**Background**

Rehabilitation clinics need a powered exoskeleton for the right arm that bends the elbow and turns the forearm of patients who can't do so themselves. Patients wear it in shared rooms, over their own shoulder brace and wrist splint. Ten a year are planned. The maker is a small medical-device workshop with mills, lathes, filament and resin printers, laser cutting, sheet-metal and wire bending, welding and electronics assembly. It buys in moulding, casting, forging, gears and surface treatment.

**Goals**

- Lift the forearm of a 70 kg wearer with 0.2 kg in the hand: 4.2 Nm at the elbow in bending. Extension is driven too, and the arm's weight may help it.
- Turn the forearm with 1.8 Nm.
- Elbow travel of at least 100° from straight; forearm rotation of at least 45° each way.
- A full bend in 3 s at the quickest setting.
- A first set of eight bends, one every 40 s, then at least one every 90 s.
- Elbow angle known to 1°.

**Constraints**

- Worn mass: 990 g at most.
- Noise at the wearer's ear: 35 dB(A) at most.
- With the power off, both joints give way to a helper's hand.
- Hard stops at both ends of the elbow's travel bear 100 N at the hand.
- Distance from elbow to wrist support adjustable from 220 to 360 mm.
- The wrist and its splint are up to 65 mm wide and go in from the side.
- Surfaces that touch the wearer stay below 43 °C, the IEC 60601-1 limit for long contact.
- Supply: 24 V and up to 40 A, from a control box that stands beside the patient and isn't part of this job.
- Indoor use, with sweat and daily wiping.
- Parts and labour for the worn set: about €2,000.

# The design

**What the arm asks for**

A forearm and hand of about 1.5 kg, with their centre 0.17 m from the elbow, need 2.5 Nm when level. The 0.2 kg payload at 0.4 m adds 0.8 Nm. That leaves 0.9 Nm of the 4.2 for the hardware on the forearm. The heaviest structural case is a push on the stops: 100 N at a 400 mm reach is 40 Nm.

**Moving an arm without noise**

A geared motor at the elbow is the obvious drive. At 4.2 Nm it needs a high reduction, which whines beside a 35 dB(A) limit and resists a helper when unpowered. Air muscles bring valves and a compressor.

Nickel-titanium wires need neither gears nor valves. They shorten by 4% when a current heats them, and lie in Bowden sheaths that hang down the back. The price is heat, slow cooling and long sheaths. The wire is 0.51 mm thick. It pulls 35 N for a very long life and 118 N at most; cold, it holds back 14 N.

**Elbow: five wires against three**

Wires of 1.5 m give 60 mm of stroke. On a 30 mm pitch radius that is 2 rad, or 115°.

An elbow sheath bends through about 215°. At a friction of 0.04, 86% of the pull passes. In flexion the three cold extensor wires take 42 N × 0.03 m / 0.86 = 1.5 Nm, and the return spring up to 0.22 Nm. Five wires at 46 N give 5 × 46 × 0.86 × 0.03 = 5.9 Nm, which leaves 4.2. Four would leave 3.0.

Five cold flexor wires resist extension with 2.4 Nm. Two extensor wires at 35 N give only 1.8, so there are three.

**Forearm: rope on rollers**

A closed ring would have to be threaded over the splint. An arc of 240° with a 50 mm inside radius leaves an opening of 87 mm. A slider runs in it on two hooks lined with PTFE tape, and a belt holds the hand.

Wires of 2.1 m give 84 mm, which at 48 mm radius is 50° each way. Sheath and rollers together pass 74%. One wire each way at 35 N gives 1.2 Nm, and the cold one opposite and the slider use it all. Three at 48 N give 5.1 Nm; 2.7 goes to the cold wires and up to 0.6 to the slider, which leaves 1.8.

Dragging the rope half a turn round a plain arc, at a friction of 0.15, would pass only 62% of what leaves the sheath, and nothing would be left. So each rope turns on two phenolic pulleys of 9 mm pitch diameter. The rope is 0.8 mm tungsten, joined to the wires by a splice inside the sheath, so no hot wire meets a pulley.

**Hinge and stops**

The tendons pull 16.5 mm outside the upper bar's outer face. Two 6902 bearings have their centres 2 and 12 mm behind that face. At 118 N a wire the pull is 590 N, and the outer bearing carries 590 × 28.5 / 10 = 1.7 kN against a static rating of 2.25.

The M8 nut clamps axle, bar and bearings through metal sleeves only, because printed plastic creeps. A hardened 6 mm dowel takes the pulley's torque into the short bar. Its other end runs in a groove of the housing, whose ends are 115° apart.

The lower arm cuff and the forearm cuff would meet at about 130° as drawn, and sooner with the lower one right down. The groove therefore ends at 115°, where the wires' stroke ends too. A printed block shuts a window under the groove's last part. One screw on the arm's side releases it, and it can be printed higher for a patient's own limit, from 90° to 110°. As it can only shorten the travel, the cuffs can't meet when it is left out. Their gap can still shrink to 10 mm and pinch a finger, so it must be widened to the usual 25 mm or covered.

A 12-bit Hall encoder faces a magnet in the axle's end and resolves 0.09°.

**Bars that set to the wearer**

The upper and short bars are 20 × 4 mm and the long bar 28 × 3 mm, all in aluminium 7075-T6. At the dowel hole the 100 N push at 400 mm gives 37 Nm and 144 MPa in bending. Twist from the inboard hand comes on top, but the yield is about 480. Slots let cuffs and arc slide. The arc moves from 200 to 354.5 mm, and a forked tail on the long bar draws out to reach 400 with three bolts still holding.

**Ten a year**

An injection mould for the housing at, say, €8,000 would put €800 on each set in the first year, 40% of the cost aim. So housing, pulley, moving plate, arc and slider are printed in a tough resin, and cuffs and terminal holders in ABS. Printing allows hollow backs and pockets, but most threads need inserts, and the housing's bearing seats are machined afterwards. Bars and stud plates are laser-cut, felt pads too. Cross block and sheath seat are milled; axle, spacers, small pulleys and bushes are turned. Rope keeper and return spring are bent from wire. Bearings, sheaths, wires, ropes, plugs and fasteners are bought.

**Current, heat and leads**

The flexor draws 18.5 A and a forearm actuator 7.6 A. With one of each pair on, that is 26 A. The far ends are live at 24 V and the near ends are the common return. Phenolic ferrules, bushes and pulleys keep current out of the frame.

Thermistors sit on the bare wires and on the jackets. They pace the exercise and open a contactor at 120 °C on the elbow's wires, 110 °C on the forearm's or 80 °C on a jacket. An open braid lets air at the sheaths.

No sheath on the upper arm bends tighter than 26 mm. The forearm's sheaths cross the elbow in a free loop. The elbow's return leads fold in a bight, because their clamps travel 60 mm.

**Assembly and service**

Bearings, axle and encoder go into the housing first, then the upper bar and cover. Spring, short bar, sleeve, moving plate and pulley follow from outside, under one nut. The wire keeper over the tendon groove is glued in after the pulley. Cross block, cuffs, long bar and the finished arc come next, and sheaths and wires last.

Each far terminal has a screw that adjusts tension by 5 mm either way. To renew a forearm line, its far eye is cut off and the line draws out through the sheath's cap.

**Check against the brief**

- Elbow 4.2 Nm: not shown. At 46 N a wire just 4.2 is left, with nothing spare for friction above 0.04. That pull is above the 35 N of long life, where 2.8 Nm is left. Wire life at 46 N and the sheaths' friction are to be tested.
- Driven extension: to be tested. Only 0.3 Nm is left at 35 N a wire, without the arm's weight, and a little more friction would use that up.
- Forearm 1.8 Nm: not shown either, as 48 N a wire leaves no margin; about 0.4 Nm at 35 N. Life and friction are to be tested here too.
- Travel: to be tested under load. The wires' stroke gives 115° and 50° each way, less what sheaths and ropes yield.
- Bend in 3 s: to be tested. The wires contract in about 1 s at 4 A; here each gets 3.7 A.
- Exercise pace: to be tested. The estimate is ten bends at 30 s each, then about one a minute.
- Angle to 1°: to be tested on the assembled joint.
- Mass 990 g: missed. The estimate is 1.14 kg, of which sheaths, liners and wires are 398 g. The wires need their length for the stroke, so the question to the buyer is whether 1.14 kg, plus what the changes below add, is acceptable.
- Noise: to be tested. Nothing worn has a motor, gear or valve.
- Gives way unpowered: not shown. Just after a bend the hot flexor wires still hold 5 × 46 N × 0.03 m / 0.86 = 8 Nm, and their cooling time is to be measured. Once they are cool, the elbow takes up to 2.4 Nm. The forearm takes up to 2.7 + 0.6 = 3.3 Nm, which is heavy for a helper and is to be tested. If either fails, the lines need a quick release.
- Stops at 100 N: missed. The extension stop's root is estimated at 64 MPa. Many tough resins break at 40 to 60, so it takes one of the strongest, at about 85, and the first housing must be proof-loaded. That is a margin of only 1.3 against forcing the elbow past straight, so the groove, the bearings' boss and the upper bar's socket must be one aluminium part. Its shape, its mass and its fixing to the printed shell are still to be worked out. With it the dowel's 40 Nm / 0.026 m = 1.5 kN and the bearings' reaction to it both stay in metal. At 400 mm, with the hand 62 mm inboard, the outer bearing carries about 2.25 kN, its whole static rating, so the bearings must be larger or further apart. The arm cuffs, whose centres are 57 mm apart at the closest, take 40 Nm / 0.057 m = 700 N each. On a straight arm the push is 0.56 m from the top cuff, and the lower one takes 100 N × 0.56 m / 0.057 m = 980 N. That presses the arm with 1.4 times the wearer's weight, so the cuffs' spacing and area must grow, to sizes still to be worked out on a short arm. They can grow only upward, where the sheaths must make room, because at 115° the lower cuff can come within 10 mm of the forearm cuff. The long bar's forked tail has two prongs only 8.25 mm wide, which share the push only as long as the bolts' clamping holds, so it must be loaded in the same test.
- Reach 220 to 360 mm: met, 200 to 400. Large changes mean redrawing the forearm sheaths and renewing ties.
- Wrist 65 mm, from the side: met, with the slider in the middle: 87 mm between the arc's ends, 82 mm between the slider's and about 76 mm inside the belt.
- Below 43 °C: missed. The estimate is under 40 °C outside the wrap, but elsewhere a jacket can reach 80 °C before the cut-off, and the bare wires at the elbow clamps about 150 °C, as their thermistor lags by 0.4 s. The bare ropes at the hand carry the return current, and warm by 20 to 35 K a stroke. All need open guards standing clear of them, down the back too. Their shape is still to be worked out, and tested for cooling and for 43 °C outside. At the clamps the guard must leave room for their 60 mm of travel, their leads and the forearm sheaths' loop.
- Supply: met, 26 A.
- Sweat and daily wiping: missed. The glued felt pads soak up sweat, and must give way to wipeable closed-cell foam. The bare 7075 bars must be anodised, and the zinc-plated and blackened screws stainless.
- Cost: not costed; parts and labour must be added up before release. Printing without tools and flat-cut bars serve it.

Three weak spots remain. A block printed for a patient's own limit is that patient's hard stop, and must bear the 100 N as well, so each size needs its own sum and proof load. The sheaths must hang straight in use, since each coil turn costs nearly a quarter of the pull. The forearm cuff has no strap of its own, so the hand belt holds the forearm in it; one must be added through the slots it has, and the pad that covers them cut back.

The model that follows doesn't have the metal stops and boss, the larger cuffs, the guards or the other changes named above yet. They hold up its release, and the mass waits for the buyer's answer.

design.py (build123d, millimetres) builds the pieces and their assembly, and ends with product, the parts list, where each made piece names the folder of its shop programs. Part 1 of 4:

FILE: design.py
"""Right-arm exoskeleton for elbow flexion and forearm rotation, driven by shape memory wires in Bowden sheaths."""

import math
from functools import cache

from build123d import *


# The upper link has x forward, y up the arm and z outward, from the elbow axis in the upper bar's outer face.
# The forearm link has x along the forearm and the same z. The hand arc has z along the forearm and x towards the bar.
FLEXION, ELBOW_RANGE = 50, 150  # as drawn, and what the long bar's fork and the clamps have room for
FLEXION_LIMIT, LEAST_LIMIT = 115, 90  # where the groove's end stops the elbow, and the least at which a patient's own limit block does
TURN_RANGE = 60  # forearm rotation to each side

# Bars
BAR_W, BAR_T, BAR_CORNER, SLOT_W = 20, 4, 1.5, 3.5
UPPER_BAR, UPPER_SLOT = (29, 234), (84, 212)  # the slot's lower end keeps the lower cuff 10 mm from the forearm cuff at the flexion limit
BAR_SCREWS = (45, 57)  # their tips show in the housing's face
SHORT_BAR, SHORT_SLOT, SHORT_BAR_Z = (-26, 144), (56, 138), 3
LONG_BAR, LONG_SLOT, LONG_BAR_W, LONG_BAR_T = (111, 376), (145.5, 365), 28, 3
LONG_FORK, LONGEST_REACH = 40, 400  # a forked tail lies under the short bar; drawn right out, it still takes three bolts over 37.5 mm
SHORTEST_REACH, SLOT_NECK = 200, 2.5  # the slot narrows, and stops the sheath seat's key while the sheaths can still climb on to the short bar
LAP_BOLTS = (123, 135)
M3_CLEAR = 3.4

# Cuffs; the wearer's own shoulder brace and wrist splint, over which they lie, are left out
CUFF_W, CUFF_T, CUFF_BOLT_PITCH, CUFF_FLOOR = 42, 6, 17, 1.8
RIB_X, RIB_EDGE, RIB_ROOT = 15, 2, 3
PLAY, GLUE_GAP = 0.2, 0.1  # between a print and what slides, or is glued, into it
UPPER_CUFFS, FOREARM_CUFF = (101.5, 164), 89
UPPER_CUFF_FORM = dict(radius=65, span=47.5, slot_at=39, slot=30, rib=9)
FOREARM_CUFF_FORM = dict(radius=56, span=43, slot_at=25, slot=27, rib=12)
STRAP_SLOT_W = 4
STUD_L, SHORT_STUD_L = 20, 14  # set with a strong threadlocker; a key in their ends holds them against the nuts
STUD_PLATE_W, STUD_PLATE_T, CUFF_PLATE_L, ARC_PLATE_L = 10, 4, 26, 27  # tapped plates carry the studs, and spread their pull over the prints
PAD_T, UPPER_PAD_SPAN = 3, 35
STRAP_W, STRAP_T, ARM_R = 25, 1.2, 52

# Cross block
BLOCK_AT, BLOCK_L, BLOCK_W, BLOCK_H = 132, 64, 15, 24
BLOCK_FOOT, BLOCK_WING_Z, BLOCK_ROOT, BLOCK_EDGE = 28, 11, 3.5, 1
BLOCK_SCREW_PITCH, BLOCK_SINK, BLOCK_SINK_D = 8, 3.2, 6
BLOCK_LIP = 3  # two lips beside the bar keep one sheath's thrust from turning the block
BLOCK_HOLLOW_D, BLOCK_HOLLOW_X, BLOCK_HOLLOW_Z = 7, 6.5, 19
SEAT_X, TENDON_Z, SET_SCREW_Y = 26, 16.5, -4.3
FERRULE_D, FERRULE_L, FERRULE_SUNK, FERRULE_FLOOR, FERRULE_NOSE, FERRULE_LIP = 9, 9, 5, 2.5, 5, 1.5

# Elbow housing
HOUSING_REAR, HOUSING_FRONT, HOUSING_TOP, HUB_R = -47, 20, 63, 31
RIDGE_X, RIDGE_Z, RIDGE_TOP, RIDGE_R = -31.6, 11, 61, (24, 32)
FLOOR_Z, BACK_Z, WALL, COVER_T = 2.5, -20, 2, 1.6
SOCKET_BACK = -8
BEARING_BORE, BEARING_D, BEARING_W, BEARING_RING = 15, 28, 7, 19.2  # 6902, static rating 2.25 kN; the drive's peak puts 1.7 kN on the outer one
BEARINGS_Z, LIP_D = (-15.5, -5.5), 25
BOSS_R, BOSS_Z, HUB_FLOOR_Z, HUB_RIBS = 17.5, -18, -9, (-140, -90, -40, 0)
BEAM_W, BEAM_Y, BEAM_T = (40, 26), (8, 24, 34), 2.8  # a solid beam under the spring takes the tendons' overhung pull from the boss to the bar's socket
SPRING_R, SPRING_WIRE, SPRING_PITCH, SPRING_TURNS, SPRING_BEND = 20.5, 1.4, 1.8, 3.25, 2.8  # 0.05 to 0.22 Nm; at the flexion stop it clears the boss by 1.2
SPRING_TOP, SPRING_LEGS, SPRING_PRELOAD = 0.5, (4, 10.5), 30  # the bar catches the long leg, and winds it, before the dowel enters its groove
SPRING_POCKET_R, SPRING_POCKET_Z, SPRING_POCKET_ROOT = 22.9, -6.3, 1.2
STOP_R, STOP_GROOVE_W, STOP_GROOVE_Z, STOP_BLOCK = 26, 6.6, -5.5, 25
STOP_LEAD, STOP_HORN, STOP_ROOT, STOP_ROOT_Z = 15, 2.5, 3, -6.8  # the extension stop has a blunt horn and a round root, on a buttress that begins so many degrees before it
LIMIT_HORN, LIMIT_SCREW = 4, (19.3, 25)  # the limit block begins so many degrees past the dowel's centre; its screw's radius and angle
LIMIT_PITCH, LIMIT_OUT = 0.45, 22.5  # the screw's thread, and how far the block is drawn to leave the housing
COVER_POSTS, POST_D = ((-41.5, -8), (-39, 44), (15, 58), (10, -24.5)), 7.5
INSERT_D, INSERT_L = 3.5, 4
ELBOW_PAD_T, ELBOW_PAD_HOLE = 2, 6
CABLE_PORT, CABLE_PORT_D, CABLE_SLEEVE_D = (-21, -5), 8, 7.4

# Encoder, on the arm's side of the axle
BOARD_Z, BOARD_T, BOARD_X, BOARD_HALF, BOARD_CORNER, BOARD_SCREW_R = -19.4, 1, (-24.5, 8), 22, 3, 18.5
SOCKET_X, MAGNET_D, MAGNET_T, MAGNET_Z, CHIP_RECESS_D = -21, 6, 2.5, -15.8, 10

# Axle, moving plate and pulley
AXLE_HEAD_D, AXLE_HEAD_T, AXLE_D, AXLE_NECK, AXLE_FLATS = 19, 1.5, 14.99, 11, 9
AXLE_FLATS_Z, AXLE_THREAD_Z, AXLE_TIP, AXLE_THREAD, AXLE_RELIEF = 2.8, 20, 35.5, 8, (6.2, 2.5)
HUB_SLEEVE_D = 14  # the nut clamps the bar and the bearings through it, and no print
AXLE_BORE, AXLE_BORE_Z = 5, 16
PLATE_UNDER, PLATE_Z, PLATE_L, PLATE_CORNER, NECK_W, NECK_L, NECK_OPEN = 3.5, 10, 46, 9, 25, 62, 49
PULLEY_PITCH_R, PULLEY_T, PULLEY_GROOVE_W = 30, 13, 2
DOWEL_D, DOWEL_L, DOWEL_TOP = 6, 20, 15  # its top takes the pulley's torque and its foot meets the stops
NIPPLE_D, NIPPLE_L, NIPPLE_R, NIPPLE_ANGLE, NIPPLE_FLARE = 5, 9, 22, -75, 3.5
TENDON_D = 1.2
# A hoop of wire lies over the groove from tangent to tangent, and leaves a slack tendon 0.7 mm to get out by
KEEPER_D, KEEPER_BEND, KEEPER_SUNK, KEEPER_POST_D = 1.5, 2.5, 7, 5
KEEPER_LOW_Z, KEEPER_RETURN, KEEPER_LEAD, KEEPER_REAR = 12, (18, 142), 2, (-35, 6)  # it dips under the flexor's tendon, and goes back over the pulley's top
RIM_SCREW_AT, RIM_SCREW_Z, RIM_SCREW_D, RIM_SCREW_L, RIM_THREAD_L = 61, 20.4, 2.5, 25, 8  # a thread-forming screw in the pulley's rim sets it on the sleeve

# Elbow clamps; both stand on taut lines, though a cold wire lets its clamp lean
LINK_L, LINK_W, LINK_T, LINK_PITCH, CLAMP_LOWEST = 18, 7, 4, 11, 29
EYE_D, EYE_T, EYE_BARREL_D, EYE_NECK, EYE_STEM, TENDON_EYE_STEM = 7, 1, 3, (4.1, 5), 9, 11
LUG_TURN = 40  # outward, so that the leads pass the cross block at the top of the stroke

# Hand arc and slider
ARC_AT, ARC_W, ARC_BORE_R, ARC_R, ARC_SPAN, ARC_AXIS_Z, ARC_EDGE = 335.5, 32, 50, 61, 120, -62, 0.5
ARC_RIB_Y, ARC_RIB_T, ARC_RIB_X, ARC_BOLT_PITCH, ARC_FLOOR = 17.5, 4, 71.5, 21, 1.5
LIP_R, LIP_Z, ROOF_R, ARC_WALL = 52.4, 10.8, 56.3, 2.2  # a T-slot between two square lips
RELIEF_R, RELIEF_W, RELIEF_FROM = 58.8, 14.4, 30
SLIDER_W, SLIDER_R, SLIDER_SPAN, SLIDER_PLAY = 38, 44.5, 50, 0.25
HOOK_SPAN, HOOK_NECK, GLIDE_T, GLIDE_TUCK = 45, 2.7, 0.25, 2  # two hooks, lined with PTFE tape, which pass between the arc's ends
BELT_W, BELT_R, BELT_BEND, BELT_BRIDGES, HAND_DEPTH, HAND_PAD_T = 20, 45.9, 24, (34, 44), 22, 2
FINE_TENDON_D, TRACK_R, TRACK_W, TRACK_STAGGER = 0.8, 48, 2.4, 0.7  # the tendons cross under the bar, and wind on to the slider's back
HORN_R, HORN_W, HORN_SPAN = 43, 9, 73.5
STOP_SLEEVE_D, STOP_SLEEVE_L, STOP_SLEEVE_R, STOP_SLEEVE_AT = 4, 5, 46.4, 69
STOP_SCREW_D, STOP_SCREW_L = 2.5, 8
GUIDE_PULLEY = dict(pitch=9, rim=10.2, width=2.1, bore=4.6, line=FINE_TENDON_D)
RIB_PULLEY = dict(GUIDE_PULLEY, width=3, bore=2.6)
RIB_PULLEY_AT, RIB_PIN_D, RIB_PIN_L, RIB_PIN_Z, KEEPER_GAP = (64, 19.6), 2.5, 16, -14, 0.3  # no slack tendon passes the gap round a pulley
HOOD_T, HOOD_W = 1.2, 10  # a hood on each rib takes the pulley, which is wider than the rib is thick
SLEEVE_D, SLEEVE_L = 4.5, 4.6
SEAT_TONGUE, SEAT_W, SEAT_WALL, SEAT_FRONT, SEAT_H, SEAT_NOSE, SEAT_BORE = 1.5, 13, (-8.4, -5.4), 7, 8.5, 2.6, 3.2
SEAT_KEY = (3.8, 3.2, 4.2)  # through the bar's slot into the arc
CAP_D, CAP_L, CAP_PITCH, CAP_BORE = 6, 19, 7.5, 1.5
TERMINAL_AT, TERMINAL_Z, TERMINAL_SIZE, TERMINAL_SUNK = 42, 3.5, (4.4, 10, 4), 0.6
LEAD_X, LEAD_HOLE_D, LEAD_HOLE_AT = 67, 1.8, 100  # the leads' ways through the ribs and through the arc's back
SPLICE_D, SPLICE_L, SPLICE_BACK = 1.4, 8, 62  # it slides 50 mm each way in the sheath's last straight, stays behind the cap, and is short enough for the bends at a short reach
SHEATHS_LEAVE = ((158, 8, 10.6), (158, -6.5, 10.6))  # where that straight begins
LOOP_CORNERS, LOOP_LANDS, LOOP_RADII, LOOP_PITCH = ((-8, 24, 53), (30, 0, 28.5)), 82, (55, 50, 80), 4.2  # their free loop, long enough for the straight arm: a corner on each link, and where it comes down on the bar

# Actuators: jacket, steel spiral and liner as (outside, inside)
WIRE_D = 0.51
ELBOW_LAYERS = dict(jacket=(6.5, 5.04), spiral=(5, 3.3), liner=(3, 1.6))
FOREARM_LAYERS = dict(jacket=(3.5, 2.94), spiral=(2.9, 2.1), liner=(2, 1.5))  # one liner from the bush to the cap, wide enough for the splice
# Five wires flex, as many as the sheath is made for. Each cold wire holds back 14 N, so it takes three to stretch those five.
# Three turn the hand each way, for one would spend its lasting pull on the sheath and on the cold wire opposite
WIRES = {"flexor": 5, "extensor": 3, "pronator": 3, "supinator": 3}
WRAP_D, WRAP_T, WRAP_PITCH, WRAP_GAP, WRAP_END = 25, 1, 13, 1, 160
MOUTH, SHOULDER = (-4, 255, -20), (-30, 299, -78)
COIL_Y, COIL_Z, COIL_R, COIL_RISE = 190, -292, (84, 77, 70), 4
HOSE_W, HOSE_H, HOSE_T, HOSE_OUT, HOSE_END = 23.8, 12.6, 0.6, 1.5, 149
HOSE_TAPE_W, HOSE_TAPE_T = 19, 0.4
RETURN_D, RETURNS = 2.4, ((2.5, 6), (-8, 6))  # the elbow's return leads, and their places across the bundle
BIGHT_RUNS = ((40, -15), (42, 2), (42, 19))  # x and z of the three runs in which each folds its spare length
FINE_RETURN_D, FINE_RETURNS = 1.2, ((8, 3.6), (6.7, 3.6))  # the forearm's
FINE_RETURNS_TIED = ((26.6, -3.7), (22.7, -3.5))  # their x and z under the upper tie
BUSH_D, BUSH_SEAT, BUSH_LINER, BUSH_END, BUSH_SENSOR = 9, 7, 8, 20, 12  # behind and beyond the spiral's end
BEAD_D, BEAD_L, MICRO_D, MICRO_L, MICRO_LEAD_D = 2, 5, 0.8, 1.5, 0.4  # the thermistors under the amber tape, and the small, quick ones
WELL_D, WELL_PAST, WELL_PORT_D, WELL_PORT_X = 3.1, 1.5, 1.2, 1  # the wires span a well in the bush, with a port for the thermistor's leads
CUSHION_D, CUSHION_T, CUSHION_X, SENSOR_SCREW_L = 2.8, 2, 0.9, 6  # the bead sinks 0.5 into its cushion when the screw's head is down
JACKET_SENSOR_AT, PATCH_L, PATCH_T, PATCH_SPAN = 230, 12, 0.2, 50  # along the bundle, where the wrap keeps the jackets hottest
BARREL_D, BARREL_L, BARREL_SEAT, BARREL_EDGE = 12, 23, 4, 0.5
O_RING, O_RING_GROOVE, BARREL_LEAD = (7, 1), (7.4, 1.5), (0.4, 1)  # O-ring 7 x 1, its groove's root and width, and the barrel's lead-in
ADJUSTER_THREAD, ADJUSTER_L, ADJUSTER_OUT, ADJUSTER_BORE = 6, 24, 10, 3.2  # 5 mm in or out, with 9 mm of thread still engaged
PADDLE_D, PADDLE_COLLAR, PADDLE_L, PADDLE_T, PADDLE_HOLES = 10, 2, 20.5, 4, (11.5, 19)
BOOT_BORE, BOOT_T, BOOT_L = 11.6, 0.5, 65
# The sheaths end in two pairs, each in a holder with its own plugs, so that no lead runs from one pair to the other
PAIRS = {"elbow": ("flexor", "extensor"), "forearm": ("supinator", "pronator")}  # the front one first
TAILS = {"elbow": [(36, 76, 36)], "forearm": [(60, 70, 94), (0, -70, 77)]}  # half turns as stowed: the step forward and inward, and the straight after it
TERMINAL_PITCH, HOLDER_L, HOLDER_WALL, HOLDER_BOSS, HOLDER_INSERT_D = 18, 12, 1.6, 7.8, 4
PANEL_T, PANEL_RIM, TONGUE_W, TONGUE_T, TONGUE_TIE, TONGUE_END = 3, 2.8, 7, 3.5, -10, -14
PLUGS = {"elbow": ((2, 5.7, 24), (9, 3, 14)), "forearm": ((2, 4.2, 20), (4, 3, 14))}  # power and sensors: columns, pitch and length
PLUG_Y, PLUG_FLANGE, PLUG_LATCH, PLUG_EAR = (15, 13), 1, 3, 1.1
# Leads on a holder's tongue, as x, side and diameter: the two returns, and then the sensors'
TONGUE_LEADS = {"elbow": [(1.25, 1, RETURN_D), (-1.25, 1, RETURN_D), (-2.4, -1, 1.6), (2.4, -1, 1.6)], "forearm": [(0.65, 1, FINE_RETURN_D), (-0.65, 1, FINE_RETURN_D), (0, -1, 0.6)]}
TIE_W, TIE_T, TIE_UPPER, TIE_ELBOW, TIE_SLEEVE = 2.5, 1, 211, 64.5, (-19.3, 198, 1.8)

# Sizes that follow
ELBOW_HEIGHT = (ARC_AT + ARC_W / 2 - ARC_EDGE) * math.cos(math.radians(FLEXION)) + ARC_R * math.sin(math.radians(FLEXION))
SHORT_BAR_TOP = SHORT_BAR_Z + BAR_T
PULLEY_TOP = PLATE_Z + PULLEY_T
SPRING_LEG_R = math.hypot(SPRING_R, SPRING_BEND)
SPRING_LEG_TURN = math.degrees(math.atan2(SPRING_BEND, SPRING_R))
SPRING_FOOT_ANGLE = FLEXION + 90 - 2 * SPRING_LEG_TURN - 360 * SPRING_TURNS
SPRING_FOOT_Z = SPRING_TOP - SPRING_PITCH * SPRING_TURNS - SPRING_BEND - SPRING_LEGS[0]
SPRING_TIP_Z = SPRING_TOP + SPRING_BEND + SPRING_LEGS[1]
MM_PER_DEGREE = math.radians(PULLEY_PITCH_R)
GUIDE_Z = [LONG_BAR_T + SEAT_TONGUE + 0.15 + k * (GUIDE_PULLEY["width"] + 0.1) for k in (0, 1)]
CAP_Z = [max(z + GUIDE_PULLEY["width"] / 2, LONG_BAR_T + CAP_D / 2 + 0.1) for z in GUIDE_Z]
CAP_Y = [CAP_PITCH / 2, -CAP_PITCH / 2]
GUIDE_BOLT = ARC_AT - ARC_BOLT_PITCH / 2
CAP_REAR = GUIDE_BOLT + SEAT_WALL[0] - CAP_L
REACH = (SHORTEST_REACH, LONG_SLOT[1] - ARC_BOLT_PITCH / 2)  # from the elbow axis to the arc, as its bolts slide in the slot
SLOT_STEP = SHORTEST_REACH - ARC_BOLT_PITCH / 2 + SEAT_WALL[0] + math.sqrt(SLOT_W**2 - SEAT_KEY[1] ** 2) / 2
SEAT_KEEPER = GUIDE_PULLEY["rim"] / 2 + KEEPER_GAP
SLIDER_BACK, HOOK_R, HOOK_Z = ARC_BORE_R - GLIDE_T - SLIDER_PLAY, LIP_R + GLIDE_T + SLIDER_PLAY, LIP_Z - GLIDE_T - SLIDER_PLAY
HOOK_TIP = ARC_W / 2 - ARC_WALL - 2 * SLIDER_PLAY
STOP_SCREW_AT = HOOK_SPAN + TURN_RANGE + math.degrees(math.asin(STOP_SCREW_D / 2 / (ARC_R - STOP_SCREW_L)))
TRACK_Z = (GUIDE_PULLEY["pitch"] - ARC_BOLT_PITCH) / 2
TRACK_MEET = math.degrees(math.acos((TRACK_R + RIB_PULLEY["pitch"] / 2) / math.hypot(*RIB_PULLEY_AT)) - math.atan2(*RIB_PULLEY_AT[::-1]))  # where a tendon meets the slider, on the far side from its pulley
ARC_PLATE_X = -ARC_AXIS_Z - ARC_FLOOR - STUD_PLATE_T
TIE_HAND = CAP_REAR + TIE_W / 2
BARREL_Z, O_RING_Z = BUSH_END - BARREL_SEAT, BUSH_END - BARREL_SEAT / 2
HOLDER_FACE, HOLDER_REACH = BARREL_Z - 0.1, CUSHION_X + CUSHION_T + SENSOR_SCREW_L
ON_TONGUE = {pair: [(x, side * (TONGUE_T + d) / 2, d) for x, side, d in leads] for pair, leads in TONGUE_LEADS.items()}
KEEPER_R = HUB_R + KEEPER_GAP + KEEPER_D / 2
ADJUSTER_Z = BARREL_Z + BARREL_L + ADJUSTER_OUT
CUFF_TRAVEL = ((UPPER_SLOT[0] + CUFF_BOLT_PITCH / 2 - UPPER_CUFFS[0], BLOCK_AT - (BLOCK_W + CUFF_W) / 2 - UPPER_CUFFS[0]), (BLOCK_AT + (BLOCK_W + CUFF_W) / 2 - UPPER_CUFFS[1], 12))  # between the slot's end, the block and the bundle
LOW = (Align.CENTER, Align.CENTER, Align.MIN)
HIGH = (Align.CENTER, Align.CENTER, Align.MAX)


def polar(radius, angle, z=0.0):
    return Vector(radius * math.cos(math.radians(angle)), radius * math.sin(math.radians(angle)), z)


def sector(inner, outer, start, end):
    """Part of a ring about the origin."""
    with BuildSketch(mode=Mode.PRIVATE) as band:
        with BuildLine():
            a = CenterArc((0, 0), inner, start, end - start)
            b = CenterArc((0, 0), outer, start, end - start)
            Line(a @ 0, b @ 0)
            Line(a @ 1, b @ 1)
        make_face()
    return band.sketch


def turned(*profile):
    """A solid about z from (radius, z) corners."""
    with BuildPart(mode=Mode.PRIVATE) as body:
        with BuildSketch(Plane.XZ):
            Polygon(*profile, align=None)
        revolve(axis=Axis.Z)
    return body.part


# ---------------------------------------------------------------- bars and cross block


def slotted_bar(ends, slot, width, thickness, holes=()):
    with BuildPart() as bar:
        with BuildSketch():
            with Locations((sum(ends) / 2, 0)):
                RectangleRounded(ends[1] - ends[0], width, BAR_CORNER)
            with Locations((sum(slot) / 2, 0)):
                SlotCenterToCenter(slot[1] - slot[0], SLOT_W, mode=Mode.SUBTRACT)
            for x, d in holes:
                with Locations((x, 0)):
                    Circle(d / 2, mode=Mode.SUBTRACT)
        extrude(amount=thickness)
    return bar.part


def make_upper_bar():
    return slotted_bar(UPPER_BAR, UPPER_SLOT, BAR_W, BAR_T, [(x, 3) for x in BAR_SCREWS])


SHORT_BAR_HOLES = [(STOP_R, DOWEL_D - 0.03), (-SPRING_LEG_R, SPRING_WIRE + 0.4)]  # dowel and spring leg


def make_short_bar():
    with BuildPart() as bar:
        add(slotted_bar(SHORT_BAR, SHORT_SLOT, BAR_W, BAR_T, SHORT_BAR_HOLES))
        with BuildSketch():  # it turns the axle by two flats, and holds it while the nut is tightened
            Circle((AXLE_NECK + PLAY) / 2)
            Rectangle(BAR_W, AXLE_FLATS + PLAY, mode=Mode.INTERSECT)
        extrude(amount=BAR_T, mode=Mode.SUBTRACT)
    return bar.part


def make_long_bar():
    with BuildPart() as bar:
        add(slotted_bar(LONG_BAR, (SLOT_STEP, LONG_SLOT[1]), LONG_BAR_W, LONG_BAR_T))
        with BuildSketch() as fork:
            with Locations((LONG_FORK, 0)):
                Rectangle(LAP_BOLTS[0] - LONG_FORK, BAR_W, align=(Align.MIN, Align.CENTER))
            with Locations(Rot(0, 0, 90 - ELBOW_RANGE) * Pos(HOUSING_FRONT + 0.5, 0)):  # slanted, to pass the housing at full flexion
                Rectangle(2 * BAR_W, 2 * LAP_BOLTS[0], align=(Align.MAX, Align.CENTER), mode=Mode.SUBTRACT)
        extrude(amount=LONG_BAR_T)
        with BuildSketch():
            SlotCenterPoint((LONG_FORK, 0), (LAP_BOLTS[1], 0), SLOT_W)
            SlotCenterPoint((SLOT_STEP, 0), (LONG_SLOT[0], 0), SLOT_NECK)
        extrude(amount=LONG_BAR_T, mode=Mode.SUBTRACT)
        fillet([e for e in bar.edges().filter_by(Axis.Z) if e.center().X < LONG_BAR[0] + 0.01 and abs(e.center().Y) < BAR_W / 2 + 0.01], 0.8)
    return bar.part


def stud_plate(length, pitch):
    with BuildPart() as plate:
        with BuildSketch():
            RectangleRounded(length, STUD_PLATE_W, 1)
            with GridLocations(pitch, 0, 2, 1):
                Circle(1.5, mode=Mode.SUBTRACT)
        extrude(amount=STUD_PLATE_T)
    return plate.part


def make_cuff_plate():
    return stud_plate(CUFF_PLATE_L, CUFF_BOLT_PITCH)


def make_arc_plate():
    return stud_plate(ARC_PLATE_L, ARC_BOLT_PITCH)


def block_outline():
    """The T: a foot on the bar, and two wings under which the cables pass."""
    with BuildSketch(mode=Mode.PRIVATE) as tee:
        with Locations((0, -BLOCK_LIP)):
            Rectangle(BLOCK_FOOT, BLOCK_H + BLOCK_LIP, align=(Align.CENTER, Align.MIN))
        with Locations((0, BLOCK_WING_Z)):
            Rectangle(BLOCK_L, BLOCK_H - BLOCK_WING_Z, align=(Align.CENTER, Align.MIN))
        fillet([v for v in tee.vertices() if abs(v.X) < BLOCK_L / 2 - 1 and v.Y > 1], BLOCK_ROOT)
        fillet([v for v in tee.vertices() if abs(v.X) > BLOCK_L / 2 - 1 or v.Y < 1], BLOCK_EDGE)
    return tee.sketch


def make_cross_block():
    with BuildPart() as block:
        with BuildSketch(Plane.XZ):
            add(block_outline())
        extrude(amount=BLOCK_W / 2, both=True)
        Box(BAR_W + 2 * PLAY, BLOCK_W, BLOCK_LIP, align=HIGH, mode=Mode.SUBTRACT)
        with GridLocations(2 * BLOCK_HOLLOW_X, 0, 2, 1):
            Cylinder(BLOCK_HOLLOW_D / 2, BLOCK_HOLLOW_Z, align=LOW, mode=Mode.SUBTRACT)
        with Locations(*[Plane((x, BLOCK_W / 2, TENDON_Z), z_dir=(0, 1, 0)) for x in (-SEAT_X, SEAT_X)]):
            CounterBoreHole(FERRULE_NOSE / 2, FERRULE_D / 2, FERRULE_SUNK)
        with Locations(Plane.XY.offset(BLOCK_H)):
            with GridLocations(0, BLOCK_SCREW_PITCH, 1, 2):
                CounterBoreHole(M3_CLEAR / 2, BLOCK_SINK_D / 2, BLOCK_SINK)
            with Locations((-SEAT_X, SET_SCREW_Y), (SEAT_X, SET_SCREW_Y)):
                Hole(1, BLOCK_H - TENDON_Z)  # M2 set screws lock the ferrules
    return block.part


def sheath_bores(layers):
    """The seat of a sheath, the way of its liner, and the lip that stops the liner and lets the wires pass."""
    return layers["jacket"][0] + GLUE_GAP, layers["liner"][0] + 0.1, layers["liner"][1] + 0.2


FERRULE_TIP = FERRULE_SUNK - BLOCK_W
FERRULE_OUTSIDE = [(FERRULE_NOSE / 2 - 0.35, FERRULE_TIP), (FERRULE_NOSE / 2 - 0.05, FERRULE_TIP + 0.3), (FERRULE_NOSE / 2 - 0.05, 0), (FERRULE_D / 2 - 0.05, 0), (FERRULE_D / 2 - 0.05, FERRULE_L)]


def make_ferrule():
    """Keeps spiral and wires from the block, and the liner in the sheath."""
    seat, way, lip = sheath_bores(ELBOW_LAYERS)
    with BuildPart() as ferrule:
        add(turned((lip / 2, FERRULE_TIP), *FERRULE_OUTSIDE, (lip / 2, FERRULE_L)))
        with Locations((0, 0, FERRULE_L)):
            CounterBoreHole(way / 2, seat / 2, FERRULE_L - FERRULE_FLOOR, FERRULE_L - FERRULE_TIP - FERRULE_LIP)
    return ferrule.part


# ---------------------------------------------------------------- cuffs, pads and straps


def cuff(radius, span, slot_at, slot, rib):
    """A shell round the arm with a channel for the bar, whose back lies on y = 0."""
    with BuildPart() as shell:
        with BuildSketch() as section:
            with Locations((0, -radius)):
                add(sector(radius - CUFF_T, radius, 90 - span, 90 + span))
            with Locations((0, -CUFF_T + 1)):
                Rectangle(2 * RIB_X, rib + CUFF_T - 1, align=(Align.CENTER, Align.MIN))
            Rectangle(BAR_W + 2 * PLAY, 2 * rib, align=(Align.CENTER, Align.MIN), mode=Mode.SUBTRACT)
            fillet([v for v in section.vertices() if abs(abs(v.X) - RIB_X) < 0.01 and v.Y < 0], RIB_ROOT)
            fillet([v for v in section.vertices() if abs(abs(v.X) - RIB_X) < 0.01 and v.Y > rib - 0.01], RIB_EDGE)
            fillet([v for v in section.vertices() if abs(v.X) > 2 * RIB_X], 1)
        extrude(amount=CUFF_W / 2, both=True)
        for side in (-1, 1):
            with Locations(Pos(0, -radius) * Rot(0, 0, side * slot_at) * Pos(0, radius - CUFF_T / 2)):
                Box(STRAP_SLOT_W, 2 * CUFF_T, slot, mode=Mode.SUBTRACT)
        with BuildSketch(Plane.XZ):
            with GridLocations(0, CUFF_BOLT_PITCH, 1, 2):
                Circle(M3_CLEAR / 2)
        extrude(amount=CUFF_FLOOR, mode=Mode.SUBTRACT)
        with BuildSketch(Plane.XZ.offset(CUFF_FLOOR)):  # a pocket for the studs' plate
            Rectangle(STUD_PLATE_W + PLAY, CUFF_PLATE_L + PLAY)
        extrude(amount=CUFF_T, mode=Mode.SUBTRACT)
    return shell.part


def make_upper_cuff():
    return cuff(**UPPER_CUFF_FORM)


def make_forearm_cuff():
    return cuff(**FOREARM_CUFF_FORM)


# Curved pads: outer radius, half angle, width, thickness
UPPER_PAD = (UPPER_CUFF_FORM["radius"] - CUFF_T, UPPER_PAD_SPAN, CUFF_W, PAD_T)
FOREARM_PAD = (FOREARM_CUFF_FORM["radius"] - CUFF_T, FOREARM_CUFF_FORM["span"] - 3, CUFF_W + 3, PAD_T)
HAND_PAD = (SLIDER_R, BELT_BRIDGES[0] - 0.5, SLIDER_W - 2, HAND_PAD_T)


def pad(radius, span, width, thickness):
    with BuildPart() as felt:
        extrude(sector(radius - thickness, radius, -span, span), amount=width / 2, both=True)
    return felt.part


def make_upper_pad():
    return pad(*UPPER_PAD)


def make_forearm_pad():
    return pad(*FOREARM_PAD)


def make_hand_pad():
    return pad(*HAND_PAD)


def make_arm_strap():
    """Goes through both slots of a cuff, back on itself, and round the upper arm"""
    radius, span, slot_at = (UPPER_CUFF_FORM[k] for k in ("radius", "span", "slot_at"))
    inner = radius - CUFF_T
    first = slot_at + math.degrees(STRAP_SLOT_W / 2 / inner) - 0.1
    start = polar(inner - STRAP_T / 2 - 0.1, 90 - span)
    drop = math.sqrt(ARM_R**2 - start.X**2)
    leave = math.degrees(math.atan2(drop, start.X))
    with BuildPart() as strap:
        with BuildSketch():
            with Locations((0, start.Y - radius - drop)):
                add(sector(ARM_R - STRAP_T / 2, ARM_R + STRAP_T / 2, 180 - leave, 360 + leave))
                add(sector(ARM_R, ARM_R + 1.5 * STRAP_T, 275, 350))  # the hook end
            with Locations((0, -radius)):
                for angles in ((90 - span, 90 - first), (90 + first, 90 + span)):
                    bar = sector(inner, radius, *angles)
                    add(offset(bar, STRAP_T, mode=Mode.PRIVATE))
                    add(bar, mode=Mode.SUBTRACT)
        extrude(amount=STRAP_W / 2, both=True)
    return strap.part


def belt_loop():
    """The belt's outside: along the slider, and from its bridges round the hand."""
    leave = BELT_BRIDGES[1]
    hub = polar(BELT_R - BELT_BEND, leave)
    with BuildSketch(mode=Mode.PRIVATE) as loop:
        with BuildLine():
            CenterArc((0, 0), BELT_R, 0, leave)
            front = CenterArc(hub, BELT_BEND, leave, 90 - leave)
            back = CenterArc((BELT_BEND - HAND_DEPTH, hub.Y), BELT_BEND, 90, 90)
            Line(front @ 1, back @ 0)
            Line(back @ 1, (-HAND_DEPTH, 0))
            mirror(about=Plane.XZ)
        make_face()
    return loop.sketch


def make_hand_belt():
    with BuildPart() as belt:
        with BuildSketch():
            add(belt_loop())
            offset(amount=-STRAP_T, mode=Mode.SUBTRACT)
            with Locations((-HAND_DEPTH, 0)):
                Rectangle(STRAP_T, 30, align=(Align.MAX, Align.CENTER))  # the hook end
        extrude(amount=BELT_W / 2, both=True)
    return belt.part


# ---------------------------------------------------------------- elbow


@cache
def ridge_outline():
    with BuildSketch(mode=Mode.PRIVATE) as ridge:
        Polygon((HOUSING_REAR, -HUB_R), (0, -HUB_R), (0, RIDGE_TOP), (HOUSING_REAR, RIDGE_TOP), align=None)
        low, high = ridge.vertices().group_by(Axis.X)[0].sort_by(Axis.Y)
        fillet(low, RIDGE_R[0])
        fillet(ridge.vertices().group_by(Axis.X)[0].sort_by(Axis.Y)[-1], RIDGE_R[1])
    return ridge.sketch


@cache
def housing_outline():
    with BuildSketch(mode=Mode.PRIVATE) as outline:
        add(ridge_outline())
        Circle(HUB_R)
        Polygon((RIDGE_X, 0), (HOUSING_FRONT, 0), (HOUSING_FRONT, HOUSING_TOP), (RIDGE_X, HOUSING_TOP), align=None)
        front = [v for v in outline.vertices() if abs(v.X - HOUSING_FRONT) < 0.01]
        fillet(front, 5)
        fillet(outline.vertices().group_by(Axis.Y)[-1].sort_by(Axis.X)[0], 2.5)
    return outline.sketch


@cache
def housing_room(wall):
    with BuildSketch(mode=Mode.PRIVATE) as room:
        add(housing_outline())
        offset(amount=-wall)
    return room.sketch


def holder_outline(more=0):
    with BuildSketch(mode=Mode.PRIVATE) as outline:
        Circle(BEARING_D / 2 + 1.5 + more)
        SlotCenterToCenter(2 * BOARD_SCREW_R, 6 + 2 * more, rotation=90)
    return outline.sketch


def stop_groove():
    end = math.degrees((STOP_GROOVE_W - DOWEL_D) / 2 / STOP_R)
    with BuildSketch(mode=Mode.PRIVATE) as groove:
        SlotArc(CenterArc((0, 0), STOP_R, -90 + end, FLEXION_LIMIT - 2 * end, mode=Mode.PRIVATE), STOP_GROOVE_W)
    return groove.sketch


def stop_hollow():
    """The extension end of the stops' groove, and the spring's pocket beside it."""
    with BuildPart(mode=Mode.PRIVATE) as hollow:
        with BuildSketch(Plane.XY.offset(STOP_ROOT_Z)) as plan:
            add(stop_groove())
            add(sector(BOSS_R, STOP_R, -90, 0))
            add(sector(BOSS_R, SPRING_POCKET_R, -180, 0))
            add(sector(BOSS_R, HUB_R, -90 - STOP_BLOCK, -90 + STOP_LEAD), mode=Mode.INTERSECT)
            fillet(plan.vertices().sort_by_distance(polar(SPRING_POCKET_R, -90))[0], STOP_HORN)
        extrude(amount=FLOOR_Z - STOP_ROOT_Z)
        at_boss, *at_stop = hollow.edges().group_by(Axis.Z)[0].filter_by(GeomType.CIRCLE).sort_by_distance((0, 0, 0))
        fillet(at_stop, STOP_ROOT)
        fillet(at_boss, SPRING_POCKET_ROOT)
    return hollow.part


def limit_window():
    """The last part of the stops' groove, which is open to the arm's side."""
    with BuildSketch(mode=Mode.PRIVATE) as window:
        add(stop_groove())
        add(sector(BOSS_R, HUB_R, LEAST_LIMIT - 90 + LIMIT_HORN - 0.5, 90), mode=Mode.INTERSECT)
    return window.sketch


def limit_hatch():
    """The opening in cover and pad through which the limit block is changed."""
    return sector(LIMIT_SCREW[0] - POST_D / 2 - 0.5, STOP_R + STOP_GROOVE_W / 2, LEAST_LIMIT - 90 + LIMIT_HORN - 1, FLEXION_LIMIT - 76)


def keeper_feet():
    """Where the keeper's legs enter the ridge and the floor."""
    return Vector(*KEEPER_REAR, RIDGE_Z), polar(KEEPER_R, KEEPER_RETURN[1], FLOOR_Z) + polar(KEEPER_BEND + KEEPER_LEAD, KEEPER_RETURN[1] + 90)


def make_elbow_housing():
    foot = polar(SPRING_LEG_R, SPRING_FOOT_ANGLE)
    skin, (wide, narrow) = FLOOR_Z - WALL, BEAM_W
    with BuildPart() as housing:
        with BuildSketch(Plane.XY.offset(BACK_Z)):
            add(housing_outline())
        extrude(amount=FLOOR_Z - BACK_Z)
        with BuildSketch(Plane.XY.offset(FLOOR_Z)) as ridge:
            add(ridge_outline())
            split(bisect_by=Plane.YZ.offset(RIDGE_X), keep=Keep.BOTTOM)
        extrude(amount=RIDGE_Z - FLOOR_Z)
        # hollow from the arm's side
        with BuildSketch(Plane.XY.offset(BACK_Z)):
            add(housing_room(WALL))
            with Locations(*COVER_POSTS):
                Circle(POST_D / 2, mode=Mode.SUBTRACT)
        extrude(amount=skin - BACK_Z, mode=Mode.SUBTRACT)
        with BuildSketch(Plane.XY.offset(skin)):
            add(ridge.sketch_local)
            offset(amount=-WALL)
            with Locations(*COVER_POSTS):
                Circle(POST_D / 2, mode=Mode.SUBTRACT)
        extrude(amount=RIDGE_Z - WALL - skin, mode=Mode.SUBTRACT)
        # the bearings' boss, on a thick floor, on ribs to the walls and on a beam to the bar's socket
        with BuildSketch(Plane.XY.offset(BOSS_Z)):
            Polygon((0, 0), (wide / 2, BEAM_Y[0]), (wide / 2, BEAM_Y[1]), (narrow / 2, BEAM_Y[2]), (narrow / 2, HOUSING_TOP - 1),
                    (narrow / 2 - BEAM_T, HOUSING_TOP - 1), (narrow / 2 - BEAM_T, BEAM_Y[2]), (0, BEAM_Y[2]), align=None)
            mirror(about=Plane.YZ)
            for angle in HUB_RIBS:
                Rectangle(HUB_R - 1, WALL, rotation=angle, align=(Align.MIN, Align.CENTER))
            Circle(BOSS_R)
            with Locations((0, -BOARD_SCREW_R)):
                Circle(POST_D / 2 + WALL / 2)
        extrude(amount=skin - BOSS_Z)
        with Locations((0, 0, skin)):
            Cylinder(SPRING_POCKET_R + WALL, skin - HUB_FLOOR_Z, align=HIGH)
            with Locations((0, BOSS_R)):
                Box(BAR_W + WALL, HOUSING_TOP - BOSS_R - 1, skin - SOCKET_BACK, align=(Align.CENTER, Align.MIN, Align.MAX))
        with BuildSketch(Plane.XY.offset(skin)):
            add(sector(BOSS_R, HUB_R - 1, -90 - STOP_BLOCK, FLEXION_LIMIT - 90 + STOP_BLOCK))
        extrude(amount=STOP_GROOVE_Z - WALL - skin)
        # posts for the keeper's legs and for the limit block's screw
        with Locations(*[foot - (0, 0, WALL) for foot in keeper_feet()]):
            Cylinder(KEEPER_POST_D / 2, KEEPER_SUNK - WALL / 2, align=HIGH)
        with Locations(*keeper_feet()):
            Cylinder(KEEPER_D / 2 + GLUE_GAP, KEEPER_SUNK, align=HIGH, mode=Mode.SUBTRACT)
        with Locations(polar(*LIMIT_SCREW, BACK_Z)):
            Cylinder(POST_D / 2, HUB_FLOOR_Z - BACK_Z, align=LOW)
        # the upper bar's socket and screws, and the cable's port
        with Locations((0, UPPER_BAR[0], -BAR_T)):
            Box(BAR_W + PLAY, HOUSING_TOP, BAR_T + PLAY, align=(Align.CENTER, Align.MIN, Align.MIN), mode=Mode.SUBTRACT)
        with Locations(*[(0, y, SOCKET_BACK) for y in BAR_SCREWS]):
            Cylinder((3 + PLAY) / 2, FLOOR_Z - SOCKET_BACK, align=LOW, mode=Mode.SUBTRACT)
        with Locations(Plane((CABLE_PORT[0], HOUSING_TOP, CABLE_PORT[1]), z_dir=(0, 1, 0))):
            Hole(CABLE_PORT_D / 2, WALL + 1)
        # the spring's pocket, and the groove whose ends stop the elbow
        with BuildSketch(Plane.XZ) as pocket:
            with Locations((BOSS_R, SPRING_POCKET_Z)):
                Rectangle(SPRING_POCKET_R - BOSS_R, FLOOR_Z - SPRING_POCKET_Z, align=(Align.MIN, Align.MIN))
            fillet(pocket.vertices().group_by(Axis.Y)[0].sort_by(Axis.X)[0], SPRING_POCKET_ROOT)
        revolve(axis=Axis.Z, mode=Mode.SUBTRACT)
        with BuildSketch(Plane.XY.offset(SPRING_POCKET_Z)):
            SlotCenterPoint(polar(SPRING_LEG_R - 0.2, SPRING_FOOT_ANGLE + SPRING_LEG_TURN / 2), foot, SPRING_WIRE + 0.6)
        extrude(amount=-SPRING_BEND + 1, mode=Mode.SUBTRACT)
        with Locations(foot + (0, 0, SPRING_POCKET_Z)):
            Hole(SPRING_WIRE / 2 + 0.3, SPRING_POCKET_Z - SPRING_FOOT_Z)
        with BuildSketch(Plane.XY.offset(STOP_GROOVE_Z)):
            add(stop_groove())
            add(sector(SPRING_R, STOP_R, -93, FLEXION_LIMIT - 87))  # open to the spring's pocket
        extrude(amount=FLOOR_Z - STOP_GROOVE_Z, mode=Mode.SUBTRACT)
        with BuildSketch(Plane.XY.offset(BACK_Z)):
            add(limit_window())
        extrude(amount=STOP_GROOVE_Z - BACK_Z, mode=Mode.SUBTRACT)
        with BuildSketch(Plane.XY.offset(BEARINGS_Z[0])):  # the extension stop's buttress
            add(sector(BOSS_R, HUB_R - 1, -90 - STOP_BLOCK, -90 + STOP_LEAD))
        extrude(amount=FLOOR_Z - BEARINGS_Z[0])
        add(stop_hollow(), mode=Mode.SUBTRACT)
        # a seat for the encoder's holder, one bore for both bearings, and the inserts' holes
        rim, seat = BEARINGS_Z[0], BEARINGS_Z[1] + BEARING_W
        with BuildSketch(Plane.XY.offset(BOSS_Z)):
            add(holder_outline(PLAY))
        extrude(amount=rim - BOSS_Z, mode=Mode.SUBTRACT)
        add(turned((0, rim), (BEARING_D / 2 + 0.3, rim), (BEARING_D / 2, rim + 0.3), (BEARING_D / 2, seat), (LIP_D / 2, seat), (LIP_D / 2, FLOOR_Z), (0, FLOOR_Z)), mode=Mode.SUBTRACT)
        with Locations(*[(0, side * BOARD_SCREW_R, rim) for side in (-1, 1)], *[(*p, BACK_Z) for p in COVER_POSTS], polar(*LIMIT_SCREW, BACK_Z)):
            Cylinder((INSERT_D + GLUE_GAP) / 2, INSERT_L + 1.5, align=LOW, mode=Mode.SUBTRACT)
    return housing.part


def make_limit_block(limit=FLEXION_LIMIT):
    """Shuts the groove's window; for a patient's own limit, from 90 to 110, it also stands in the groove between the dowel and the groove's end"""
    inner, outer, end = STOP_R - DOWEL_D / 2, STOP_R + DOWEL_D / 2, FLEXION_LIMIT - 90
    steps = [(LEAST_LIMIT, STOP_GROOVE_Z)]
    if limit < FLEXION_LIMIT:
        steps.append((limit, FLOOR_Z - PLAY))
    with BuildPart() as block:
        for start, top in steps:
            with BuildSketch(Plane.XY.offset(BACK_Z - COVER_T)):
                add(sector(inner, outer, start - 90 + LIMIT_HORN, end))
                with Locations(polar(STOP_R, end)):
                    Circle(DOWEL_D / 2)
            extrude(amount=top - BACK_Z + COVER_T)
        if limit < FLEXION_LIMIT:
            with Locations(polar(STOP_R, limit - 90, STOP_GROOVE_Z)):  # it cradles the dowel
                Cylinder(DOWEL_D / 2, DOWEL_L, align=LOW, mode=Mode.SUBTRACT)
        with BuildSketch(Plane.XY.offset(BACK_Z)):  # the screw's tab
            with Locations(polar(*LIMIT_SCREW)):
                Circle(POST_D / 2)
                Rectangle(STOP_R - LIMIT_SCREW[0], POST_D, rotation=LIMIT_SCREW[1], align=(Align.MIN, Align.CENTER))
                Circle(1.45, mode=Mode.SUBTRACT)
        extrude(amount=-COVER_T)
    return block.part

def make_housing_cover():
    with BuildPart() as cover:
        with BuildSketch():
            add(housing_outline())
            with Locations(*COVER_POSTS):
                Circle(1.45, mode=Mode.SUBTRACT)
            with GridLocations(0, 2 * BOARD_SCREW_R, 1, 2):  # room for the heads of the board's screws
                Circle(2.75, mode=Mode.SUBTRACT)
        extrude(amount=-COVER_T)
        with BuildSketch():  # a lip locates it inside the housing's walls, below the top
            add(housing_room(WALL + PLAY))
            add(housing_room(WALL + PLAY + 1.2), mode=Mode.SUBTRACT)
            with Locations(*COVER_POSTS):
                Circle(POST_D / 2 + 1, mode=Mode.SUBTRACT)
            with Locations((0, HOUSING_TOP)):
                Rectangle(2 * HOUSING_TOP, 24, mode=Mode.SUBTRACT)
        extrude(amount=1.5)
        extrude(limit_hatch(), amount=COVER_T, both=True, mode=Mode.SUBTRACT)
    return cover.part


def elbow_pad_outline():
    with BuildSketch(mode=Mode.PRIVATE) as outline:
        add(housing_outline())
        with Locations(*COVER_POSTS):
            Circle(ELBOW_PAD_HOLE / 2, mode=Mode.SUBTRACT)
        add(limit_hatch(), mode=Mode.SUBTRACT)
    return outline.sketch


def make_elbow_pad():
    with BuildPart() as felt:
        extrude(elbow_pad_outline(), amount=ELBOW_PAD_T)
    return felt.part


def make_encoder_holder():
    """Keeps the bearings in their bore, and holds the Hall chip under the magnet"""
    with BuildPart() as holder:
        with BuildSketch():
            add(holder_outline())
            with GridLocations(0, 2 * BOARD_SCREW_R, 1, 2):
                Circle(1.45, mode=Mode.SUBTRACT)
        extrude(amount=BEARINGS_Z[0] - BOARD_Z - BOARD_T)
        Hole(LIP_D / 2 - 0.25)
    return holder.part


def make_encoder_board():
    with BuildPart() as board:
        with BuildSketch():
            with Locations((sum(BOARD_X) / 2, 0)):
                RectangleRounded(BOARD_X[1] - BOARD_X[0], 2 * BOARD_HALF, BOARD_CORNER)
            with GridLocations(0, 2 * BOARD_SCREW_R, 1, 2):
                Circle(1.35, mode=Mode.SUBTRACT)
        extrude(amount=BOARD_T)
    return board.part


AXLE_END = BEARINGS_Z[0] - AXLE_HEAD_T
AXLE_OUTSIDE = [(AXLE_HEAD_D / 2, AXLE_END), (AXLE_HEAD_D / 2, BEARINGS_Z[0]), (AXLE_D / 2, BEARINGS_Z[0]), (AXLE_D / 2, AXLE_FLATS_Z - 0.3), (AXLE_D / 2 - 0.3, AXLE_FLATS_Z),
                (AXLE_NECK / 2, AXLE_FLATS_Z), (AXLE_NECK / 2, AXLE_THREAD_Z - 0.5), (AXLE_NECK / 2 - 0.5, AXLE_THREAD_Z), (AXLE_THREAD / 2, AXLE_THREAD_Z),
                (AXLE_THREAD / 2, AXLE_TIP - 0.8), (AXLE_THREAD / 2 - 0.8, AXLE_TIP)]


def make_axle():
    with BuildPart() as axle:
        add(turned((0, AXLE_END), *AXLE_OUTSIDE, (0, AXLE_TIP)))
        with Locations((0, 0, AXLE_THREAD_Z)):
            add(ring(AXLE_NECK, *AXLE_RELIEF), mode=Mode.SUBTRACT)
        add(turned((0, AXLE_END), (AXLE_BORE / 2, AXLE_END), (AXLE_BORE / 2, AXLE_BORE_Z), (0, AXLE_BORE_Z + 0.3 * AXLE_BORE)), mode=Mode.SUBTRACT)
        with Locations(Plane((0, 0, AXLE_END), z_dir=(0, 0, -1))):  # the magnet's pocket, behind a recess for the Hall chip
            CounterBoreHole((MAGNET_D + GLUE_GAP) / 2, CHIP_RECESS_D / 2, MAGNET_Z - AXLE_END, MAGNET_Z + MAGNET_T - AXLE_END)
        with Locations(*[(0, side * (AXLE_FLATS / 2 + 1), AXLE_FLATS_Z) for side in (-1, 1)]):
            Box(AXLE_NECK, 2, AXLE_THREAD_Z - AXLE_FLATS_Z, align=LOW, mode=Mode.SUBTRACT)
    return axle.part


# Spacers: outside, bore, length
BEARING_GAP = BEARINGS_Z[1] - BEARINGS_Z[0] - BEARING_W
INNER_SPACER = (AXLE_HEAD_D, BEARING_BORE + 0.1, BEARING_GAP)
OUTER_SPACER = (BEARING_D - 0.1, LIP_D, BEARING_GAP)
BAR_SPACER = (AXLE_HEAD_D, BEARING_BORE + 0.1, SHORT_BAR_Z - BEARINGS_Z[1] - BEARING_W)
HUB_SLEEVE = (HUB_SLEEVE_D, AXLE_NECK + 0.1, PULLEY_TOP - SHORT_BAR_TOP)
PULLEY_SLEEVE = (SLEEVE_D, 3.1, SLEEVE_L)


def ring(outside, bore, length):
    with BuildPart() as tube:
        Cylinder(outside / 2, length, align=LOW)
        Hole(bore / 2)
    return tube.part


def make_inner_spacer():
    return ring(*INNER_SPACER)


def make_outer_spacer():
    return ring(*OUTER_SPACER)


def make_bar_spacer():
    return ring(*BAR_SPACER)


def make_hub_sleeve():
    return ring(*HUB_SLEEVE)


def make_pulley_sleeve():
    return ring(*PULLEY_SLEEVE)


def spring_path():
    """From the leg in the housing, round the boss, to the leg in the short bar, which stands on -x. Flexion winds it tighter."""
    height = SPRING_PITCH * SPRING_TURNS
    coil = Rot(0, 0, 180 - SPRING_LEG_TURN - 360 * SPRING_TURNS) * Helix(SPRING_PITCH, height, SPRING_R, (0, 0, SPRING_TOP - height), mode=Mode.PRIVATE)
    quarters, edges = round(4 * SPRING_TURNS), []
    for end, way in ((0, -1), (1, 1)):
        at, along = coil @ end, (coil % end) * way
        knee = at + Vector(along.X, along.Y, 0).normalized() * SPRING_BEND + Vector(0, 0, way * SPRING_BEND)
        bend = Edge.make_tangent_arc(at, along, knee)
        edges += [bend, Edge.make_line(knee, knee + (bend % 1) * SPRING_LEGS[end])]
    turns = [Edge.make_three_point_arc(*[coil @ ((k + t) / quarters) for t in (0, 0.5, 1)]) for k in range(quarters)]
    return Wire([edges[1].reversed(), edges[0].reversed(), *turns, edges[2], edges[3]])


def make_torsion_spring():
    with BuildPart() as spring:
        path = spring_path()
        with BuildSketch(Plane(path @ 0, z_dir=path % 0)):
            Circle(SPRING_WIRE / 2)
        sweep(path=path)
    return spring.part


def make_moving_plate():
    channel = BAR_W + PLAY
    with BuildPart() as plate:
        with BuildSketch(Plane.XY.offset(PLATE_UNDER)) as outline:
            Circle(HUB_R)
            Rectangle(PLATE_L, 2 * HUB_R, align=(Align.MIN, Align.CENTER))
            fillet(outline.vertices().group_by(Axis.X)[-1], PLATE_CORNER)
            Rectangle(NECK_L, NECK_W, align=(Align.MIN, Align.CENTER))
        extrude(amount=PLATE_Z - PLATE_UNDER)
        with BuildSketch(Plane.XY.offset(SHORT_BAR_Z)) as pockets:  # the short bar's channel and two pockets
            Circle(HUB_R - 2.5)
            Rectangle(PLATE_L - 4, 2 * HUB_R - 5, align=(Align.MIN, Align.CENTER))
            Rectangle(4 * HUB_R, NECK_W, mode=Mode.SUBTRACT)
            fillet([v for v in pockets.vertices() if abs(v.X) > 1], 2)
            with Locations((SHORT_BAR[0] - PLAY, 0)):
                Rectangle(NECK_L - SHORT_BAR[0] + 1, channel, align=(Align.MIN, Align.CENTER))
        extrude(amount=BAR_T, mode=Mode.SUBTRACT)
        with BuildSketch(Plane.XY.offset(PLATE_Z)) as windows:  # under the pulley; a bridge shuts the nipple in
            Circle(HUB_R - 3.5)
            Rectangle(4 * HUB_R, NECK_W + 1, mode=Mode.SUBTRACT)
            Rectangle(HUB_R, NIPPLE_D + 3, rotation=NIPPLE_ANGLE, align=(Align.MIN, Align.CENTER), mode=Mode.SUBTRACT)
            fillet(windows.vertices(), 2)
        extrude(amount=SHORT_BAR_Z - PLATE_Z, mode=Mode.SUBTRACT)
        with Locations((NECK_OPEN, 0, SHORT_BAR_Z)):
            Box(NECK_L, channel, PLATE_Z, align=(Align.MIN, Align.CENTER, Align.MIN), mode=Mode.SUBTRACT)
        Hole((HUB_SLEEVE_D + PLAY) / 2)
        with Locations((STOP_R, 0)):
            Hole(DOWEL_D / 2 + PLAY / 2)
        with Locations((-SPRING_LEG_R, 0)):
            Hole(SPRING_WIRE)
    return plate.part


def rim_screw_place(radius):
    """On the pulley, z pointing out along the rim's screw."""
    return Plane(polar(radius, RIM_SCREW_AT, RIM_SCREW_Z - PLATE_Z), z_dir=polar(1, RIM_SCREW_AT)).location


def make_elbow_pulley():
    root, middle, half, way = PULLEY_PITCH_R - TENDON_D / 2, TENDON_Z - PLATE_Z, PULLEY_GROOVE_W / 2, TENDON_D + PLAY
    with BuildPart() as pulley:
        add(turned((0, 0), (HUB_R, 0), (HUB_R, middle - half), (root, middle - TENDON_D / 2), (root, middle + TENDON_D / 2), (HUB_R, middle + half),
                   (HUB_R, PULLEY_T - 0.4), (HUB_R - 0.4, PULLEY_T), (0, PULLEY_T)))
        with BuildSketch() as pockets:  # pockets between four spokes
            Circle(root - 2.5)
            Circle(HUB_SLEEVE_D / 2 + 3, mode=Mode.SUBTRACT)
            Rectangle(2 * HUB_R, DOWEL_D + 5, mode=Mode.SUBTRACT)
            Rectangle(2 * HUB_R, 2.5, rotation=NIPPLE_ANGLE, mode=Mode.SUBTRACT)
            with Locations(polar(NIPPLE_R + 2, NIPPLE_ANGLE)):
                Circle(NIPPLE_D + 2, mode=Mode.SUBTRACT)
            fillet([v for v in pockets.vertices() if abs(abs(v.Y) - (DOWEL_D + 5) / 2) < 0.01], 1.5)
        extrude(amount=PULLEY_T - 2.5, mode=Mode.SUBTRACT)
        with Locations(rim_screw_place(root - 1)):
            Cylinder(2.4, root - HUB_SLEEVE_D / 2 - 2, align=HIGH)
        with Locations(rim_screw_place(HUB_R)):
            Hole(0.42 * RIM_SCREW_D, RIM_THREAD_L)
        with Locations(rim_screw_place(HUB_R - RIM_THREAD_L)):
            Cylinder(RIM_SCREW_D / 2 + 0.15, HUB_R - RIM_THREAD_L, align=HIGH, mode=Mode.SUBTRACT)
        Hole((HUB_SLEEVE_D + PLAY) / 2)
        with Locations((-SPRING_LEG_R, 0)):
            Cylinder(SPRING_WIRE, SPRING_TIP_Z - PLATE_Z + 1, align=LOW, mode=Mode.SUBTRACT)
        with Locations((STOP_R, 0)):
            Cylinder(DOWEL_D / 2 + PLAY / 2, DOWEL_TOP - PLATE_Z + PLAY, align=LOW, mode=Mode.SUBTRACT)
        with Locations(Rot(0, 0, NIPPLE_ANGLE) * Pos(NIPPLE_R, 0)):  # the tendon's nipple and its way to the groove
            Cylinder(NIPPLE_D / 2 + 0.1, NIPPLE_L + 0.2, align=LOW, mode=Mode.SUBTRACT)
            Box(HUB_R, 2 * way, middle + TENDON_D, align=(Align.MIN, Align.CENTER, Align.MIN), mode=Mode.SUBTRACT)
        bend = math.sqrt((root - NIPPLE_FLARE - 0.1) ** 2 - (way + NIPPLE_FLARE) ** 2)
        with BuildSketch(Plane.XY.offset(middle - TENDON_D).rotated((0, 0, NIPPLE_ANGLE))):  # a bell mouth, so that the tendon turns round no edge
            with Locations((bend, 0)):
                Rectangle(HUB_R, 2 * (way + NIPPLE_FLARE), align=(Align.MIN, Align.CENTER))
                with GridLocations(0, 2 * (way + NIPPLE_FLARE), 1, 2):
                    Circle(NIPPLE_FLARE - 0.05, mode=Mode.SUBTRACT)
        extrude(amount=2 * TENDON_D, mode=Mode.SUBTRACT)
    return pulley.part


def keeper_path():
    """From the ridge, under the pulley in the groove's plane, and back over its top into the floor."""
    (rear, front), (first, last), sunk = keeper_feet(), KEEPER_RETURN, Vector(0, 0, KEEPER_SUNK)
    guard = Edge.make_three_point_arc(*[polar(KEEPER_R, a, TENDON_Z) for a in (180, 270, 360)])
    back = Edge.make_three_point_arc(*[polar(KEEPER_R, a, KEEPER_LOW_Z) for a in (first, (first + last) / 2, last)])
    rear_leg = [rear - sunk, (*KEEPER_REAR, TENDON_Z), guard @ 0 - (guard % 0) * KEEPER_LEAD, guard @ 0]
    dip = [guard @ 1, guard @ 1 + (guard % 1) * KEEPER_LEAD, back @ 0 - (back % 0) * KEEPER_LEAD, back @ 0]
    front_leg = [back @ 1, (front.X, front.Y, KEEPER_LOW_Z), front - sunk]
    return [*rounded(rear_leg, KEEPER_BEND), guard, *rounded(dip, KEEPER_BEND), back, *rounded(front_leg, KEEPER_BEND)]


def make_tendon_keeper():
    with BuildPart() as keeper:
        first = keeper_path()[0]
        with BuildSketch(Plane(first @ 0, z_dir=first % 0)):
            Circle(KEEPER_D / 2)
        sweep(path=Wire(keeper_path()))
    return keeper.part


def make_clamp_link():
    """Joins the wires' eye to the tendon's eye."""
    with BuildPart() as link:
        with BuildSketch():
            SlotOverall(LINK_L, LINK_W)
            with GridLocations(LINK_PITCH, 0, 2, 1):
                Circle(1.5, mode=Mode.SUBTRACT)
        extrude(amount=LINK_T)
    return link.part


# ---------------------------------------------------------------- hand


def radial(angle):
    """The plane through the arc's axis at that angle."""
    return Plane((0, 0, 0), x_dir=polar(1, angle), z_dir=polar(1, angle - 90))


def on_arc(radius, angle, z):
    """On the arc's back, z pointing outward."""
    return Rot(0, 0, angle) * Pos(radius, 0, z) * Rot(0, 90, 0)


def rib_pulley_place(side):
    """The middle of the pulley in one rib; the two stand out of line, so that their tendons pass each other."""
    return Pos(RIB_PULLEY_AT[0], side * RIB_PULLEY_AT[1], TRACK_Z + side * TRACK_STAGGER)


STOP_SCREWS = [(side * STOP_SCREW_AT, z) for side in (1, -1) for z in (HOOK_Z, -HOOK_Z)]
